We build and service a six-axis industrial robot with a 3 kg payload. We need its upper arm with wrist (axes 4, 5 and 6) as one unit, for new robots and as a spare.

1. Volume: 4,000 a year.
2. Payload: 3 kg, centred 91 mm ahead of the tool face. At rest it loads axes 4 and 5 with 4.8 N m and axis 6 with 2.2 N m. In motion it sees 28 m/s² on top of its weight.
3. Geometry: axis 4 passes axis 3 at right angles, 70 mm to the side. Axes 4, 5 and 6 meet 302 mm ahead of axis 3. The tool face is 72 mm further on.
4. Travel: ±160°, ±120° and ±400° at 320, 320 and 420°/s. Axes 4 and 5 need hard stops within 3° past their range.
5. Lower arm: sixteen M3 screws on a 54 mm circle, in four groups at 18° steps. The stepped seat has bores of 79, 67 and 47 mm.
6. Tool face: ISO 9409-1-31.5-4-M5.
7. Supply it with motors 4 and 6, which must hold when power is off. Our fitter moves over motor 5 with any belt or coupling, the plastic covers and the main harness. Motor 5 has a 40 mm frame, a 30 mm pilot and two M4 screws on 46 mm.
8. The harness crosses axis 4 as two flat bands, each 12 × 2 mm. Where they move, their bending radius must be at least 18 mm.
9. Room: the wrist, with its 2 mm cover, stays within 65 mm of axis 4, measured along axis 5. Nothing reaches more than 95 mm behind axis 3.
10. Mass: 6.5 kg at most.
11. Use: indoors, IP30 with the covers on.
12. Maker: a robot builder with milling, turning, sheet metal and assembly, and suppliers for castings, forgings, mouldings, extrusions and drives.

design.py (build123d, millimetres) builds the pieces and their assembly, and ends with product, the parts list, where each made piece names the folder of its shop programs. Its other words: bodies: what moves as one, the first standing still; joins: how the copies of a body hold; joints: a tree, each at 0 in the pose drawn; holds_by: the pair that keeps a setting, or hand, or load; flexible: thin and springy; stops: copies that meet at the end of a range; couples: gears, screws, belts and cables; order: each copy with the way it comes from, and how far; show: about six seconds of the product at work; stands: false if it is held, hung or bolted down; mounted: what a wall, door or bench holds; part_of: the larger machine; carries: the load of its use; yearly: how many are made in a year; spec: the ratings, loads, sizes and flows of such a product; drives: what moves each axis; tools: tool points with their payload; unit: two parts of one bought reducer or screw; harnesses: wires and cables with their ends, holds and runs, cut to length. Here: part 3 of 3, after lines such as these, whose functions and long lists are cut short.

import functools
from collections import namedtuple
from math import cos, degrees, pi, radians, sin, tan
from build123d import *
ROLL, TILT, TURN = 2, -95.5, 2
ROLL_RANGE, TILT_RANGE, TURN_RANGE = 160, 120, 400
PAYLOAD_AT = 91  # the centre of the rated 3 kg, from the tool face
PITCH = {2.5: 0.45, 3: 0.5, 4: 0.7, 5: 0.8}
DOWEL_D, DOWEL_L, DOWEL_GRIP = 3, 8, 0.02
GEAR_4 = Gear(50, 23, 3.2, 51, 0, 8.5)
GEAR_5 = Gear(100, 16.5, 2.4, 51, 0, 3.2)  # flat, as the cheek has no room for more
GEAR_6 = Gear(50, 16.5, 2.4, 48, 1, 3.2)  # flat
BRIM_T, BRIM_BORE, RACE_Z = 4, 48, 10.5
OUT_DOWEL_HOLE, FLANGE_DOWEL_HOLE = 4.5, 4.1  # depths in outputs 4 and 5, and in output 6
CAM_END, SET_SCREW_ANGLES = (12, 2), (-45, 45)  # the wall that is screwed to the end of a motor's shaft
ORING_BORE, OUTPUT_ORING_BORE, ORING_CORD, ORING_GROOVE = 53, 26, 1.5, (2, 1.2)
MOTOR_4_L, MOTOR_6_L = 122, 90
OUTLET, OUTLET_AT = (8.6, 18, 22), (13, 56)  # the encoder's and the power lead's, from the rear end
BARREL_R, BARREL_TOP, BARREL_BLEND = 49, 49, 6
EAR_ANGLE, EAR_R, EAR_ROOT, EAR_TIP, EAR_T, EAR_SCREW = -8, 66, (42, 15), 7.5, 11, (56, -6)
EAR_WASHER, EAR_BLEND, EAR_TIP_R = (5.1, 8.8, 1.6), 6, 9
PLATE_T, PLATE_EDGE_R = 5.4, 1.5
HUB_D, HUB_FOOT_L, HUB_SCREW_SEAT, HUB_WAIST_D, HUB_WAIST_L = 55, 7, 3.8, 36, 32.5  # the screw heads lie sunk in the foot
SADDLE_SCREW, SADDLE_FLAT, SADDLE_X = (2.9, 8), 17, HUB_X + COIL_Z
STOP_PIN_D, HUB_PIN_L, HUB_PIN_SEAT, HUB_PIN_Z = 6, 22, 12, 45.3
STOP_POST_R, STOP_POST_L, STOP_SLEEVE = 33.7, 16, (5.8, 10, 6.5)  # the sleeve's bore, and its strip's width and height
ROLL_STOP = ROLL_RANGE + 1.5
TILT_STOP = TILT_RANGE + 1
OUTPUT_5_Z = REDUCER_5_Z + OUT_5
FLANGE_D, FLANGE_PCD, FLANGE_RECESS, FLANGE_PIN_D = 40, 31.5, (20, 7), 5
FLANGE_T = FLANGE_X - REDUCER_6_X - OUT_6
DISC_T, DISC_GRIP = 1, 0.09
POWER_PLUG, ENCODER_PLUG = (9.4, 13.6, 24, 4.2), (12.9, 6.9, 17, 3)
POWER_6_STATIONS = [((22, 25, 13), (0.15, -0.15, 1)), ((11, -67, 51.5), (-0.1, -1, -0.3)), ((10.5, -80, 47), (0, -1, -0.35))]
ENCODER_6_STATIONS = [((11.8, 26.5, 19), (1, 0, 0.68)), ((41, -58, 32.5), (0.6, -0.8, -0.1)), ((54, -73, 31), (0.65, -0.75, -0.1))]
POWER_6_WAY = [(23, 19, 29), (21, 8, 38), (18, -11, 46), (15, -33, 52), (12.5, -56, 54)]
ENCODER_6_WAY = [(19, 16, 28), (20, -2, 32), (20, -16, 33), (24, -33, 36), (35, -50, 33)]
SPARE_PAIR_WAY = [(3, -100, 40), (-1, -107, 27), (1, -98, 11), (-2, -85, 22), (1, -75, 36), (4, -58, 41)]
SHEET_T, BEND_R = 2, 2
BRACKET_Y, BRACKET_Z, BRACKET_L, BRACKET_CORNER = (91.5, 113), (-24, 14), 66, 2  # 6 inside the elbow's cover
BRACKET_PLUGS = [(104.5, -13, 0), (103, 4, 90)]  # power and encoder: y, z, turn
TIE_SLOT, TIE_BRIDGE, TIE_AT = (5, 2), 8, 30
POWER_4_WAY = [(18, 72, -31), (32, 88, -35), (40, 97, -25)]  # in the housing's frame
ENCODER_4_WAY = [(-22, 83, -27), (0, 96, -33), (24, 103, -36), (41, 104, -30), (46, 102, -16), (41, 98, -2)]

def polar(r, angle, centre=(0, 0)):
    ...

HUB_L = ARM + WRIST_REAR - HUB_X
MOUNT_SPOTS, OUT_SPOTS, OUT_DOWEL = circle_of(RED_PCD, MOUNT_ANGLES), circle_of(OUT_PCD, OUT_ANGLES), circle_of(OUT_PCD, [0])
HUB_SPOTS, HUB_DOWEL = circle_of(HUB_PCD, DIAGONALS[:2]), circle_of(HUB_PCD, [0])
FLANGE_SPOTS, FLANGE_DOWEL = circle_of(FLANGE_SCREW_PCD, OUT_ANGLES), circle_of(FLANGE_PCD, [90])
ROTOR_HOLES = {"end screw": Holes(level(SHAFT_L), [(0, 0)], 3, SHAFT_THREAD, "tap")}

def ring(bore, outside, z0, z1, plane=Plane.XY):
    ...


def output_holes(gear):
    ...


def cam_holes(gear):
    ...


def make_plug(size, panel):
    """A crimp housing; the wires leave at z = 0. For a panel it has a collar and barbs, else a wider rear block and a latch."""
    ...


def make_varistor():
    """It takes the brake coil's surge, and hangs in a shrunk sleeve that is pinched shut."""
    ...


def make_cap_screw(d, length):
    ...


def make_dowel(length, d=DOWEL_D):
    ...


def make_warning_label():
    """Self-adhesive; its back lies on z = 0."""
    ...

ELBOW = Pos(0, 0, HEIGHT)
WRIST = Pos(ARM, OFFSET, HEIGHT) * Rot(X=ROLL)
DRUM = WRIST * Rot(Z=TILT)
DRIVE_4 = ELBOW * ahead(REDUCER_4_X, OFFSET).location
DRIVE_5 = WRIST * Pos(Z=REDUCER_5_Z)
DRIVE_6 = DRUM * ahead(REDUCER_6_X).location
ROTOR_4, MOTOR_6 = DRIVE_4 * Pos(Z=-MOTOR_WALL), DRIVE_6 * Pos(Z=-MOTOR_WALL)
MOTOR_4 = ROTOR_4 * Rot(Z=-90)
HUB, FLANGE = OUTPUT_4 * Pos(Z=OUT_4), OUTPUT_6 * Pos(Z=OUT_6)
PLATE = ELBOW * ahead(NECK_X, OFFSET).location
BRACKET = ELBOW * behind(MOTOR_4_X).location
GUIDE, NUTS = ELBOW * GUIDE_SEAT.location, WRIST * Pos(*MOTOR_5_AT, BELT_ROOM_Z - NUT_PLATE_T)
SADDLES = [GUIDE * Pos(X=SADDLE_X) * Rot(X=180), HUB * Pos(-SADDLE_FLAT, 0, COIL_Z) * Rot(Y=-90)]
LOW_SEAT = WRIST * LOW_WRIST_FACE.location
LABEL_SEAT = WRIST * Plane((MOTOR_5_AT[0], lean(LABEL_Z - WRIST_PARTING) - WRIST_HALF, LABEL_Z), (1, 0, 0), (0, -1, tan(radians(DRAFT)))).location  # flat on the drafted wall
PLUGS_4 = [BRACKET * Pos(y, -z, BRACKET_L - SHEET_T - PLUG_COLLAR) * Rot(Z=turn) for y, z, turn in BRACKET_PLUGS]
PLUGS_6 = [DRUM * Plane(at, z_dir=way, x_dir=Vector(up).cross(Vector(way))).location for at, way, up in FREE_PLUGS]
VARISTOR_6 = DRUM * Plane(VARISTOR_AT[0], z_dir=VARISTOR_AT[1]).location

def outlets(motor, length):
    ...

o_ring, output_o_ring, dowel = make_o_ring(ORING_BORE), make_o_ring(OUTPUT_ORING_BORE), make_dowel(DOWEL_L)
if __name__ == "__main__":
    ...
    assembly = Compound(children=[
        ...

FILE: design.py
        *[place * Pos(*OUT_DOWEL[0], -OUT_DOWEL_HOLE) * dowel for place in (HUB, DRUM * Pos(Z=OUTPUT_5_Z))],  # Dowel
        FLANGE * Pos(*FLANGE_DOWEL[0], -FLANGE_DOWEL_HOLE) * dowel,  # Dowel-3
        HUB * Pos(*HUB_DOWEL[0], HUB_L - DOWEL_L / 2) * dowel,  # Dowel-4
        HUB * Pos(HUB_PIN_SEAT - HUB_D / 2, 0, HUB_PIN_Z) * Rot(Y=-90) * make_dowel(HUB_PIN_L, STOP_PIN_D),  # Stop pin-1
        PLATE * Pos(STOP_POST_R, 0, PLATE_T - STOP_POST_L) * make_dowel(STOP_POST_L, STOP_PIN_D),  # Stop post-1
        FLANGE * Pos(Z=FLANGE_T - FLANGE_RECESS[1]) * ring(0, FLANGE_RECESS[0] + DISC_GRIP, 0, DISC_T),  # Sealing disc-1
        ELBOW * Pos(*EAR_SCREW, BARREL_TOP) * ring(*EAR_WASHER[:2], 0, EAR_WASHER[2]),  # Ear washer-1
        ELBOW * Pos(*EAR_SCREW, BARREL_TOP + EAR_WASHER[2]) * make_cap_screw(5, 10),  # Ear screw-1
        PLUGS_4[0] * make_plug(POWER_PLUG, True),  # Power plug 4-1
        PLUGS_4[1] * make_plug(ENCODER_PLUG, True),  # Encoder plug 4-1
        PLUGS_6[0] * make_plug(POWER_PLUG, False),  # Power plug 6-1
        PLUGS_6[1] * make_plug(ENCODER_PLUG, False),  # Encoder plug 6-1
        VARISTOR_6 * make_varistor(),  # Varistor-1
        LABEL_SEAT * make_warning_label(),  # Warning label-1
    ])


# ---- The product
def point(place, *local):
    return [round(v, 3) for v in (place * Pos(*local)).position]


def way(place, *local):
    return [round(v, 6) for v in (place * Pos(*local)).position - place.position]


def copies(name, first, last=None):
    return [f"{name}-{k}" for k in range(first, (last or first) + 1)]


def put(names, place, local, travel):
    return {"put": [names] if isinstance(names, str) else names, "from": way(place, *local), "travel": travel}


def threads(table):
    return [{"male": False, "d": h.d, "pitch": PITCH[h.d], "from": point(h.face.location, x, y, 0), "to": point(h.face.location, x, y, -h.depth)}
            for h in table.values() if h.kind == "tap" for x, y in h.spots]


def motor_pieces(axis, name, frame, stator, rotor):
    parts = {"frame": (frame, "#9a9890 paint"), "stator": (stator, "copper"), "rotor": (rotor, "steel"), "bearing": (7, "steel"), "brake": (190, "#8f8a7c paint"),
             "encoder": (30, "black plastic"), "cap": (30, "#a2a19d paint"), "outlet": (5, "black plastic")}
    pieces = {f"Motor {axis} {part}": {"bought": name, "grams": grams, "finish": finish} for part, (grams, finish) in parts.items()}
    pieces[f"Motor {axis} rotor"].update(threads=threads(ROTOR_HOLES))
    return pieces


def motor_case(axis):
    return [f"Motor {axis} {part}" for part in ("frame-1", "stator-1", "bearing-1", "bearing-2", "brake-1", "encoder-1", "cap-1", "outlet-1", "outlet-2")]


def reducer_part(axis, part):
    return part.capitalize() if axis == 4 else f"Reducer {axis} {part}"


def reducer_pieces(axis, gear, name, finish, grams):
    parts = ("flexspline", "rear race", "front race", "crossed rollers", "output seal", "case screw", "output ring", "wave generator")
    pieces = {reducer_part(axis, part): {"bought": name, "grams": g, "finish": finish} for part, g in zip(parts, grams)}
    pieces[reducer_part(axis, "output seal")].update(finish="black rubber", material="rubber NBR")
    pieces[reducer_part(axis, "case screw")].update(finish="nickel")
    pieces[reducer_part(axis, "output ring")].update(threads=threads(output_holes(gear)))
    pieces[reducer_part(axis, "wave generator")].update(threads=threads(cam_holes(gear)), finish="steel")
    return pieces


def reducer_copies(axis, *parts):
    return [f"{reducer_part(axis, part)}-1" for part in parts]


def reducer_case(axis):
    return reducer_copies(axis, "flexspline", "rear race", "front race", "crossed rollers", "output seal") + copies(reducer_part(axis, "case screw"), 1, 8)


def reducer_output(axis):
    return reducer_copies(axis, "output ring")


def reducer_group(axis, drive, *steps):
    """A reducer gets its O-ring on the bench, stretched into the groove and greased."""
    return {"group": f"reducer {axis}", "steps": [{"put": reducer_case(axis) + reducer_output(axis)}, *steps, put(f"O-ring-{axis - 3}", drive, DOWN, 10)]}

def set_screw_steps(first, drive, travel):
    return [put(f"Cam set screw-{first + k}", drive, (*polar(1, angle), 0), travel) for k, angle in enumerate(SET_SCREW_ANGLES)]


# The arm has no supply of its own. Each rail comes from the controller through the robot's harness, which mates with these plugs:
#   motor 4: U, V, W from drive 4, 200 V, 1.1 A (3.3 A peak), and earth       -> power plug 4, pins 1 to 4
#   motor 6: U, V, W from drive 6, 200 V, 0.6 A (1.8 A peak), and earth       -> power plug 6, pins 1 to 4
#   brakes:  24 V, 0.3 A each, from the brake output, dead after every stop   -> power plugs, pins 5 and 6
#   encoders: 5 V, 0.1 A each, 3.6 V back-up and a serial pair, from the interface board in the robot's base -> encoder plugs, pins 1 to 7
# Fuses and the stop circuit are the controller's. Pin 4 earths each motor, and its bare seat the casting round it.
# In the robot, motor 6's plugs are mated on the tilt housing, under its cover, and turn with it. What crosses axis 5 is a loop of the robot's harness,
# between its clamps on the tilt housing's rear face and on the bay's far wall.
POWER_CORES = [("U", "AWG20 red flex", 1.1), ("V", "AWG20 white flex", 1.1), ("W", "AWG20 blue flex", 1.1), ("PE", "AWG20 green-yellow flex", 0),
               ("BRAKE+", "AWG22 red flex", 0.3), ("BRAKE-", "AWG22 black flex", 0.3)]
ENCODER_CABLE, ENCODER_CABLE_D = "3x2xAWG26 screened twisted pair robot cable", 4
ENCODER_CORES = [("+5V", "red", 0.1), ("0V", "black", 0.1), ("BAT+", "orange", 0.01), ("BAT-", "white", 0.01), ("SD+", "blue", 0.02), ("SD-", "grey", 0.02),
                 ("FG", "black", 0)]  # three pairs, and the screen's drain wire


def lead_ends(axis, kind, outlet, plug):
    """A lead leaves its outlet forward, along the motor."""
    number, housing = (2, "Mini-Fit 2x3") if kind == "Power" else (1, "Micro-Fit 2x4")
    start = (OUTLET[0] / 2, -4 if kind == "Power" else 4, OUTLET[2] / 2)
    return {"motor": {"on": f"Motor {axis} outlet-{number}", "by": "mould", "at": point(outlet, *start), "out": way(outlet, 0, 0, 1)},
            "plug": {"on": f"{kind} plug {axis}-1", "drawn": f"{kind} plug {axis}-1", "by": housing, "at": point(plug, 0, 0, 0), "out": way(plug, 0, 0, -1), "row": way(plug, 1, 0, 0)}}


def station(place, at, along):
    return {"at": point(place, *at), "along": way(place, *Vector(along).normalized())}


def led(place, points):
    return [point(place, *p) for p in points]


def power_lead(axis, outlet, plug, holds, runs):
    return {"name": f"Power lead {axis}", "ends": lead_ends(axis, "Power", outlet, plug), "holds": holds, "runs": runs,
            "wires": [[f"{net} {axis}", f"motor.{pin}", f"plug.{pin}", wire, amps] for pin, (net, wire, amps) in enumerate(POWER_CORES, 1)]}


def encoder_lead(axis, outlet, plug, jacket_end, holds, runs):
    cores = [(f"{net} {axis}", str(pin), colour, amps) for pin, (net, colour, amps) in enumerate(ENCODER_CORES, 1)]
    return {"name": f"Encoder lead {axis}", "ends": {**lead_ends(axis, "Encoder", outlet, plug), "jacket end": {"by": "strip", **jacket_end}}, "holds": holds, "runs": runs,
            "cables": [{"kind": ENCODER_CABLE, "d": ENCODER_CABLE_D, "from": "motor", "to": "jacket end", "cores": [[net, pin, pin, colour, amps] for net, pin, colour, amps in cores]}],
            "wires": [[net, f"jacket end.{pin}", f"plug.{pin}", f"AWG26 {colour} flex", amps] for net, pin, colour, amps in cores]}


def bracket_station(plug, off_web, z):
    return station(BRACKET, (BRACKET_Y[0] + SHEET_T + off_web, -BRACKET_PLUGS[plug][1], z), (0, 0, 1))


ENCODER_OUTLET_4, POWER_OUTLET_4 = outlets(MOTOR_4, MOTOR_4_L)
ENCODER_OUTLET_6, POWER_OUTLET_6 = outlets(MOTOR_6, MOTOR_6_L)
POWER_4 = power_lead(4, POWER_OUTLET_4, PLUGS_4[0], {"tie": {"tie": "Connector bracket-1", **bracket_station(0, 3, TIE_AT)}},
                     [{"via": ["motor", 84, *led(ELBOW, POWER_4_WAY), "tie"], "cover": "sleeve"}, ["tie", 32, "plug"]])
ENCODER_4 = encoder_lead(4, ENCODER_OUTLET_4, PLUGS_4[1], bracket_station(1, 2.2, TIE_AT + 10), {"tie": {"tie": "Connector bracket-1", **bracket_station(1, 2.2, TIE_AT)}},
                         [["motor", 148, *led(ELBOW, ENCODER_4_WAY), "tie", 10, "jacket end"], ["jacket end", 23, "plug"]])
POWER_6 = power_lead(6, POWER_OUTLET_6, PLUGS_6[0],
                     {"tie": {"tie": "Tilt housing-1", **station(DRUM, *POWER_6_STATIONS[0])}, "shrink": station(DRUM, *POWER_6_STATIONS[1]), "sleeve end": station(DRUM, *POWER_6_STATIONS[2])},
                     [{"via": ["motor", 25, "tie", 114, *led(DRUM, POWER_6_WAY), "shrink"], "cover": "sleeve"}, {"via": ["shrink", 14, "sleeve end"], "cover": "shrink"},
                      ["sleeve end", 37, "plug"], ["plug", 25, "varistor"], ["sleeve end", 118, *led(DRUM, SPARE_PAIR_WAY[:-1]), "spare pair"]])
POWER_6["ends"]["varistor"] = {"on": "Varistor-1", "by": "lead", "at": point(VARISTOR_6, 0, 0, 0), "out": way(VARISTOR_6, 0, 0, -1), "pitch": 1.2}
POWER_6["ends"]["spare pair"] = {"by": "open", "body": "tilt", "at": point(DRUM, *SPARE_PAIR_WAY[-1]), "out": way(DRUM, 0, -1, 0), "pitch": 1.2}
POWER_6["wires"] += [["BRAKE+ 6", "plug.5", "varistor.1", "AWG24 red"], ["BRAKE- 6", "plug.6", "varistor.2", "AWG24 black"],
                     ["PTC+ 6", "motor.7", "spare pair.1", "AWG28 red flex"], ["PTC- 6", "motor.8", "spare pair.2", "AWG28 black flex"]]
ENCODER_6 = encoder_lead(6, ENCODER_OUTLET_6, PLUGS_6[1], {"body": "tilt", **station(DRUM, *ENCODER_6_STATIONS[2])},
                         {"tie": {"tie": "Tilt housing-1", **station(DRUM, *ENCODER_6_STATIONS[0])}, "shrink": station(DRUM, *ENCODER_6_STATIONS[1])},
                         [["motor", 48.5, "tie", 103, *led(DRUM, ENCODER_6_WAY), "shrink"], {"via": ["shrink", 20, "jacket end"], "cover": "shrink"}, ["jacket end", 29, "plug"]])
HARNESSES = [POWER_4, ENCODER_4, POWER_6, ENCODER_6]

PAINT, BARE = "#d6d8d5 paint", "aluminium"
UP, DOWN, OUTWARD = (0, 0, 1), (0, 0, -1), (1, 0, 0)
CENTRE = point(WRIST, 0, 0, 0)
AXIS_4, AXIS_5, AXIS_6 = way(DRIVE_4, *UP), way(DRIVE_5, *UP), way(DRIVE_6, *UP)

product = {
    "name": "Robot upper arm with wrist",
    "yearly": 4000,
    "part_of": "six-axis industrial robot, 3 kg",
    "stands": False,
    "mounted": ["Elbow housing-1"],
    # The three castings are solution treated and aged to T6 before they are machined: yield 190 MPa at least.
    "pieces": {
        "Elbow housing": {"folder": "elbow_housing", "material": "aluminium A356", "finish": PAINT, "inside": BARE},
        "End plate": {"folder": "end_plate", "material": "aluminium 6061-T6", "finish": PAINT},
        "Output hub": {"folder": "output_hub", "material": "aluminium 6061-T6", "finish": BARE},
        "Wrist body": {"folder": "wrist_body", "material": "aluminium A356", "finish": PAINT, "inside": BARE},
        "Input shaft": {"folder": "input_shaft", "material": "alloy steel 42CrMo4", "finish": "steel"},
        "Tilt housing": {"folder": "tilt_housing", "material": "aluminium A356", "finish": PAINT, "inside": BARE},
        "Tool flange": {"folder": "tool_flange", "material": "steel C45", "finish": "blackened steel"},
        "Connector bracket": {"folder": "connector_bracket", "material": "galvanised steel DX51D", "finish": "zinc steel"},
        "Cable guide": {"folder": "cable_guide", "material": "galvanised steel DX51D", "finish": "zinc steel"},
        "Nut plate": {"folder": "nut_plate", "material": "galvanised steel DX51D", "finish": "zinc steel"},
        "Cable saddle": {"folder": "cable_saddle", "material": "PA6-GF30", "finish": "black plastic"},
        "Stop buffer": {"folder": "stop_buffer", "material": "TPU", "finish": "black rubber"},
        "Stop sleeve": {"folder": "stop_sleeve", "material": "TPU", "finish": "black rubber"},
        **motor_pieces(4, "AC servo motor 200 V 100 W 0.32 N m, 40 mm frame, with 24 V brake and multi-turn encoder", 105, 260, 140),
        **motor_pieces(6, "AC servo motor 200 V 50 W 0.16 N m, 40 mm frame, with 24 V brake and multi-turn encoder", 60, 105, 80),
        **reducer_pieces(4, GEAR_4, "high-torque strain wave reducer size 14, 50:1, hat type, with crossed roller bearing for 74 N m", "steel", (66, 69, 131, 26, 2, 1, 164, 50)),
        **reducer_pieces(5, GEAR_5, "flat strain wave reducer size 14, 100:1, hat type, with crossed roller bearing", "steel", (63, 72, 60, 15, 2, 1, 120, 44)),
        **reducer_pieces(6, GEAR_6, "flat strain wave reducer size 14, 50:1, hat type, with crossed roller bearing, black", "blackened steel", (63, 72, 68, 15, 2, 1, 114, 45)),
        "Pulley": {"bought": "timing pulley HTD 32-3M for a 6 mm belt, two flanges, bore 8 with flat, counterbored", "material": "aluminium 6061-T6", "finish": BARE, "grams": 10},
        "O-ring": {"bought": f"ORING {ORING_BORE}x{ORING_CORD}", "material": "rubber NBR"},
        "Output O-ring": {"bought": f"ORING {OUTPUT_ORING_BORE}x{ORING_CORD}", "material": "rubber NBR"},
        "Motor shaft seal": {"bought": "radial shaft seal 8x30x7 NBR", "material": "rubber NBR", "finish": "black rubber", "grams": 6},
        "Input shaft seal": {"bought": "radial shaft seal 12x16x3 NBR", "material": "rubber NBR", "finish": "black rubber", "grams": 1},
        "Lower bearing outer": {"bought": "BEARING 688"},
        "Lower bearing inner": {"bought": "BEARING 688"},
        "Upper bearing outer": {"bought": "BEARING 686"},
        "Upper bearing inner": {"bought": "BEARING 686"},
        "Cam set screw": {"bought": "ISO4026 M3x4"},
        "Cam end screw": {"bought": "ISO4762 M3x8"},
        "Snap ring": {"bought": "snap ring for bores SB 16", "material": "spring steel", "finish": "blackened steel", "grams": 0.5, "flexible": True},
        "Pulley washer": {"bought": "countersunk end washer M3 12x2", "material": "free-cutting steel 11SMnPb30", "finish": "zinc steel", "grams": 1.5},
        "Pulley screw": {"bought": "ISO10642 M3x8"},
        "Nut plate screw": {"bought": "ISO4762 M3x8"},
        "Saddle screw": {"bought": f"TAPPING {SADDLE_SCREW[0]}x{SADDLE_SCREW[1]}"},
        "Long reducer screw": {"bought": "ISO4762 M3x30", "finish": "zinc steel"},
        "Reducer screw": {"bought": "ISO4762 M3x22", "finish": "zinc steel"},
        "Motor screw": {"bought": "ISO4762 M4x12"},
        "Hub screw": {"bought": "ISO4762 M3x10"},
        "Wrist screw": {"bought": "ISO4762 M4x16", "finish": "zinc steel"},
        "Tilt screw": {"bought": "ISO4762 M3x8"},
        "Bracket screw": {"bought": "ISO4762 M3x8"},
        "Blanking screw": {"bought": "ISO4762 M3x5", "finish": PAINT},
        "End plate screw": {"bought": "ISO10642 M3x12", "finish": "zinc steel"},
        "Flange screw": {"bought": "ISO10642 M3x10"},
        "Dowel": {"bought": "ISO2338 3x8"},
        "Stop pin": {"bought": "hardened dowel pin ISO 8734 6x22", "material": "bearing steel 100Cr6", "finish": "steel", "grams": 4.9},
        "Stop post": {"bought": "hardened dowel pin ISO 8734 6x16", "material": "bearing steel 100Cr6", "finish": "steel", "grams": 3.5},
        "Sealing disc": {"bought": "sealing disc DIN 470 20", "material": "steel DC01", "finish": "blackened steel", "grams": 2.5},
        "Ear washer": {"bought": "lock washer DIN 7980 5", "material": "stainless steel 304", "finish": "stainless steel", "grams": 0.4},
        "Ear screw": {"bought": "ISO4762 M5x10", "finish": "stainless steel"},
        "Varistor": {"bought": "varistor 47 V with leads, in shrink sleeve", "finish": "black rubber", "grams": 1},
        "Warning label": {"bought": "self-adhesive polyester label 44x22, printed: Take the payload off before motor 5 or its belt", "finish": "#f2c230 plastic", "grams": 0.3},
        "Power plug 4": {"bought": "Mini-Fit 2x3 plug housing for panels", "material": "PA6", "finish": "#e6dcc8 plastic", "grams": 4},
        "Encoder plug 4": {"bought": "Micro-Fit 2x4 plug housing for panels", "material": "PA6", "finish": "black plastic", "grams": 2},
        "Power plug 6": {"bought": "Mini-Fit 2x3 plug housing, free hanging", "material": "PA6", "finish": "#e6dcc8 plastic", "grams": 4},
        "Encoder plug 6": {"bought": "Micro-Fit 2x4 plug housing, free hanging", "material": "PA6", "finish": "black plastic", "grams": 2},
    },
    "bodies": {
        "elbow": ["Elbow housing-1"],
        "rotor 4": ["Motor 4 rotor-1", "Wave generator-1", *copies("Cam set screw", 1, 2), "Cam end screw-1"],
        "wrist": ["Wrist body-1", "Output hub-1", *reducer_output(4), *copies("Hub screw", 1, 8), *copies("Wrist screw", 1, 4), "Dowel-1", "Dowel-4", "Output O-ring-1",
                  "Stop pin-1", "Cable saddle-2", "Saddle screw-2", "Nut plate-1", *copies("Nut plate screw", 1, 2), *copies("Stop buffer", 1, 2),
                  *reducer_case(5), *copies("Reducer screw", 1, 8), "O-ring-2", "Input shaft seal-1", "Lower bearing outer-1", "Snap ring-1", *copies("Blanking screw", 1, 2), "Warning label-1"],
        "input 5": ["Input shaft-1", "Pulley-1", "Pulley washer-1", "Pulley screw-1", "Reducer 5 wave generator-1", *copies("Cam set screw", 3, 4), "Lower bearing inner-1", "Upper bearing inner-1"],
        "tilt": ["Tilt housing-1", *reducer_output(5), *copies("Tilt screw", 1, 8), "Dowel-2", "Upper bearing outer-1", *motor_case(6), *copies("Motor screw", 3, 4),
                 "Motor shaft seal-2", *reducer_case(6), *copies("Reducer screw", 9, 16), "O-ring-3", "Output O-ring-2", "Power plug 6-1", "Encoder plug 6-1", "Varistor-1"],
        "rotor 6": ["Motor 6 rotor-1", "Reducer 6 wave generator-1", *copies("Cam set screw", 5, 6), "Cam end screw-2"],
        "flange": ["Tool flange-1", *reducer_output(6), *copies("Flange screw", 1, 8), "Dowel-3", "Sealing disc-1"],
    },
    "joins": [
        ["Lower bearing outer-1", "Wrist body-1", "press"], ["Snap ring-1", "Wrist body-1", "snap"], ["Upper bearing inner-1", "Input shaft-1", "press"],
        ["Motor shaft seal-1", "Elbow housing-1", "press"], ["Motor shaft seal-2", "Tilt housing-1", "press"], ["Input shaft seal-1", "Wrist body-1", "press"],
        ["Dowel-4", "Output hub-1", "press"],  # the other dowels are pushed home in the reducers' outputs, and shut in by their blind slots
        ["Stop pin-1", "Output hub-1", "press"], ["Stop post-1", "End plate-1", "press"], ["Stop sleeve-1", "Stop post-1", "press"],
        ["Stop buffer-1", "Wrist body-1", "press"], ["Stop buffer-2", "Wrist body-1", "press"], ["Sealing disc-1", "Tool flange-1", "press"],
        ["Power plug 4-1", "Connector bracket-1", "snap"], ["Encoder plug 4-1", "Connector bracket-1", "snap"],
        ["Warning label-1", "Wrist body-1", "glue"],
    ],
    "joints": [
        {"name": "axis 4", "type": "hinge", "on": "elbow", "moves": "wrist", "at": point(DRIVE_4, 0, 0, RACE_Z), "axis": AXIS_4, "range": [-ROLL_STOP - ROLL, ROLL_STOP - ROLL]},
        {"name": "axis 5", "type": "hinge", "on": "wrist", "moves": "tilt", "at": CENTRE, "axis": AXIS_5, "range": [-TILT_STOP - TILT, TILT_STOP - TILT],
         "holds_by": reducer_copies(5, "output seal", "output ring")},  # the whole reducer's drag holds the empty tilt; a payload needs the brake of the robot's motor 5
        {"name": "axis 6", "type": "hinge", "on": "tilt", "moves": "flange", "at": point(DRIVE_6, 0, 0, RACE_Z), "axis": AXIS_6, "range": [-TURN_RANGE - TURN, TURN_RANGE - TURN]},
        {"name": "rotor 4", "type": "hinge", "on": "elbow", "moves": "rotor 4", "at": point(MOTOR_4, 0, 0, 0), "axis": AXIS_4},
        {"name": "input 5", "type": "hinge", "on": "wrist", "moves": "input 5", "at": point(DRIVE_5, 0, 0, 0), "axis": AXIS_5},
        {"name": "rotor 6", "type": "hinge", "on": "tilt", "moves": "rotor 6", "at": point(MOTOR_6, 0, 0, 0), "axis": AXIS_6},
    ],
    "stops": [*[{"joint": "axis 4", "at": side * ROLL_STOP - ROLL, "between": ["Stop pin-1", "Stop sleeve-1"]} for side in (-1, 1)],
              *[{"joint": "axis 5", "at": side * TILT_STOP - TILT, "between": ["Tilt housing-1", buffer]} for side, buffer in zip((-1, 1), copies("Stop buffer", 1, 2))]],
    # With the flexspline fixed, the output turns the same way as the cam, and the ratio is one more than the gear's.
    "couples": [{"follows": follower, "drive": f"axis {axis}", "ratio": gear.ratio + 1, "between": reducer_copies(axis, "wave generator", "output ring"), "unit": True}
                for axis, gear, follower in ((4, GEAR_4, "rotor 4"), (5, GEAR_5, "input 5"), (6, GEAR_6, "rotor 6"))],
    # The reducers set the limits, to which the controller holds the current. In N m:
    #            rated life   on average   start and stop   emergency stop   asked at rest   at 28 m/s2
    #   axis 4      7.0          9.0            23               46               5.1            20
    #   axis 5      5.4          7.7            19               35               5.1            20 (19 at 26 m/s2)
    #   axis 6      3.7          4.8            12               23               2.2            8.5
    # Axis 5 has no motor in this spare: the robot's motor 5 drives its pulley by a 300-3M belt, at 5390 rpm for 320 degrees a second.
    "drives": [
        {"joint": "axis 4", "by": ["Motor 4 stator-1", "Motor 4 rotor-1"], "rated": 7, "peak": 23, "speed": 320, "brake": True},
        {"joint": "axis 6", "by": ["Motor 6 stator-1", "Motor 6 rotor-1"], "rated": 4.8, "peak": 12, "speed": 420, "brake": True},
    ],
    "tools": [{"on": "Tool flange-1", "at": point(FLANGE, 0, 0, FLANGE_T), "payload_kg": 3}],
    "harnesses": HARNESSES,
    # Every screw gets medium thread locker (M3 at 1.3 N m, M4 at 3), each reducer its grease, and the tool flange's seat a face sealant; none is a piece
    "order": [
        {"put": ["Elbow housing-1"]},
        put([*motor_case(4), "Motor 4 rotor-1"], DRIVE_4, DOWN, 180),
        put(copies("Motor screw", 1, 2), DRIVE_4, DOWN, 160),
        put("Motor shaft seal-1", DRIVE_4, UP, 100),
        put("Wave generator-1", DRIVE_4, UP, 100),
        put("Cam end screw-1", DRIVE_4, UP, 100),
        *set_screw_steps(1, DRIVE_4, 70),
        reducer_group(4, DRIVE_4),
        put("@reducer 4", DRIVE_4, UP, 100),
        put(copies("Long reducer screw", 1, 8), DRIVE_4, UP, 100),
        put("Dowel-1", HUB, UP, 70),
        put("Cable guide-1", DRIVE_4, UP, 100),
        put(copies("Bracket screw", 3, 4), GUIDE, UP, 30),
        put("Cable saddle-1", DRIVE_4, UP, 60),
        put("Saddle screw-1", GUIDE, UP, 30),
        {"group": "hub", "steps": [{"put": ["Output hub-1"]}, put("Output O-ring-1", HUB, DOWN, 15), put("Dowel-4", HUB, UP, 15),
                                   put(["Stop pin-1", "Cable saddle-2"], SADDLES[1], UP, 30), put("Saddle screw-2", HUB, OUTWARD, 70)]},
        put("@hub", HUB, UP, 80),
        put(copies("Hub screw", 1, 8), HUB, UP, 90),
        {"group": "end plate", "steps": [{"put": ["End plate-1"]}, put("Stop post-1", PLATE, DOWN, 20), put("Stop sleeve-1", PLATE, DOWN, 15)]},
        put("@end plate", PLATE, UP, 30),
        put(copies("End plate screw", 1, 4), PLATE, UP, 25),
        put("Connector bracket-1", BRACKET, OUTWARD, 50),
        put(copies("Bracket screw", 1, 2), BRACKET, UP, 90),
        {"put": ["Power plug 4-1", "Encoder plug 4-1"], "path": [way(BRACKET, 0, 0, -25), way(BRACKET, 40, 0, 0)]},
        {"group": "wrist", "steps": [
            {"put": ["Wrist body-1"]},
            put(["Lower bearing outer-1", "Lower bearing inner-1"], WRIST, UP, 40),
            put("Snap ring-1", WRIST, UP, 40),
            put("Input shaft seal-1", WRIST, UP, 40),
            {"group": "input", "steps": [{"put": ["Input shaft-1"]}, put("Reducer 5 wave generator-1", WRIST, UP, 25), *set_screw_steps(3, DRIVE_5, 25),
                                         put(["Upper bearing outer-1", "Upper bearing inner-1"], WRIST, UP, 15)]},
            put("@input", WRIST, UP, 40),
            put("Pulley-1", WRIST, DOWN, 20),
            put("Pulley washer-1", WRIST, DOWN, 20),
            put("Pulley screw-1", WRIST, DOWN, 20),
            put("Nut plate-1", WRIST, DOWN, 20),
            put(copies("Nut plate screw", 1, 2), WRIST, DOWN, 20),
            reducer_group(5, DRIVE_5),
            put("@reducer 5", WRIST, UP, 30),
            put(copies("Reducer screw", 1, 8) + copies("Blanking screw", 1, 2) + copies("Stop buffer", 1, 2), WRIST, UP, 30),
            put("Warning label-1", LABEL_SEAT, UP, 20),
        ]},
        put("@wrist", WRIST, OUTWARD, 20),
        put(copies("Wrist screw", 1, 2), WRIST, OUTWARD, 200),
        put(copies("Wrist screw", 3, 4), LOW_SEAT, UP, 200),
        put("Dowel-2", DRUM, UP, 20),
        {"group": "tilt", "steps": [{"put": ["Tilt housing-1"]}, put("Output O-ring-2", DRUM, DOWN, 20)]},
        put("@tilt", DRUM, UP, 70),
        put(copies("Tilt screw", 1, 8), DRUM, UP, 70),
        put([*motor_case(6), "Motor 6 rotor-1"], DRIVE_6, DOWN, 110),
        put(copies("Motor screw", 3, 4), DRIVE_6, DOWN, 110),
        put("Motor shaft seal-2", DRIVE_6, UP, 30),
        put("Reducer 6 wave generator-1", DRIVE_6, UP, 20),
        put("Cam end screw-2", DRIVE_6, UP, 20),
        *set_screw_steps(5, DRIVE_6, 45),
        reducer_group(6, DRIVE_6, {"group": "flange", "steps": [{"put": ["Tool flange-1"]}, put("Sealing disc-1", FLANGE, UP, 15)]},
                      put("Dowel-3", FLANGE, UP, 15), put("@flange", FLANGE, UP, 15), put(copies("Flange screw", 1, 8), FLANGE, DOWN, 30)),
        put("@reducer 6", DRIVE_6, UP, 25),
        put(copies("Reducer screw", 9, 16), DRIVE_6, UP, 35),
        put("Ear washer-1", ELBOW, UP, 15),
        put("Ear screw-1", ELBOW, UP, 20),
        put(["Power plug 6-1", "Encoder plug 6-1", "Varistor-1"], WRIST, UP, 50),
    ],
    "show": [
        {"move": {"axis 5": -TILT}, "seconds": 1},
        {"move": {"axis 4": 90, "axis 5": 160, "axis 6": 200}, "seconds": 1.4},
        {"move": {"axis 4": -90, "axis 5": 30, "axis 6": -210}, "seconds": 2},
        {"move": {"axis 4": 0, "axis 5": 200, "axis 6": 0}, "seconds": 1.4},
        {"move": {"axis 5": 0}, "seconds": 1.2},
    ],
    # IP30 and the load on axis 5 hold once the robot's covers and motor 5 are on
    "spec": {"size": [430, None, None], "grams": 5740, "ip": 30, "mates": [["Tool flange-1", "PCD 31.5"], ["Elbow housing-1", "PCD 54"]],
             "loads": [{"joint": "axis 4", "newton_metres": 4.8}, {"joint": "axis 5", "newton_metres": 4.8}, {"joint": "axis 6", "newton_metres": 2.2},
                       {"on": "Tool flange-1", "newtons": 115, "way": list(DOWN), "at": point(FLANGE, 0, 0, FLANGE_T + PAYLOAD_AT)}]},  # 3 kg at 28 m/s2, and its weight
    "carries": [{"on": ["Tool flange-1"], "newtons": 30}],
}
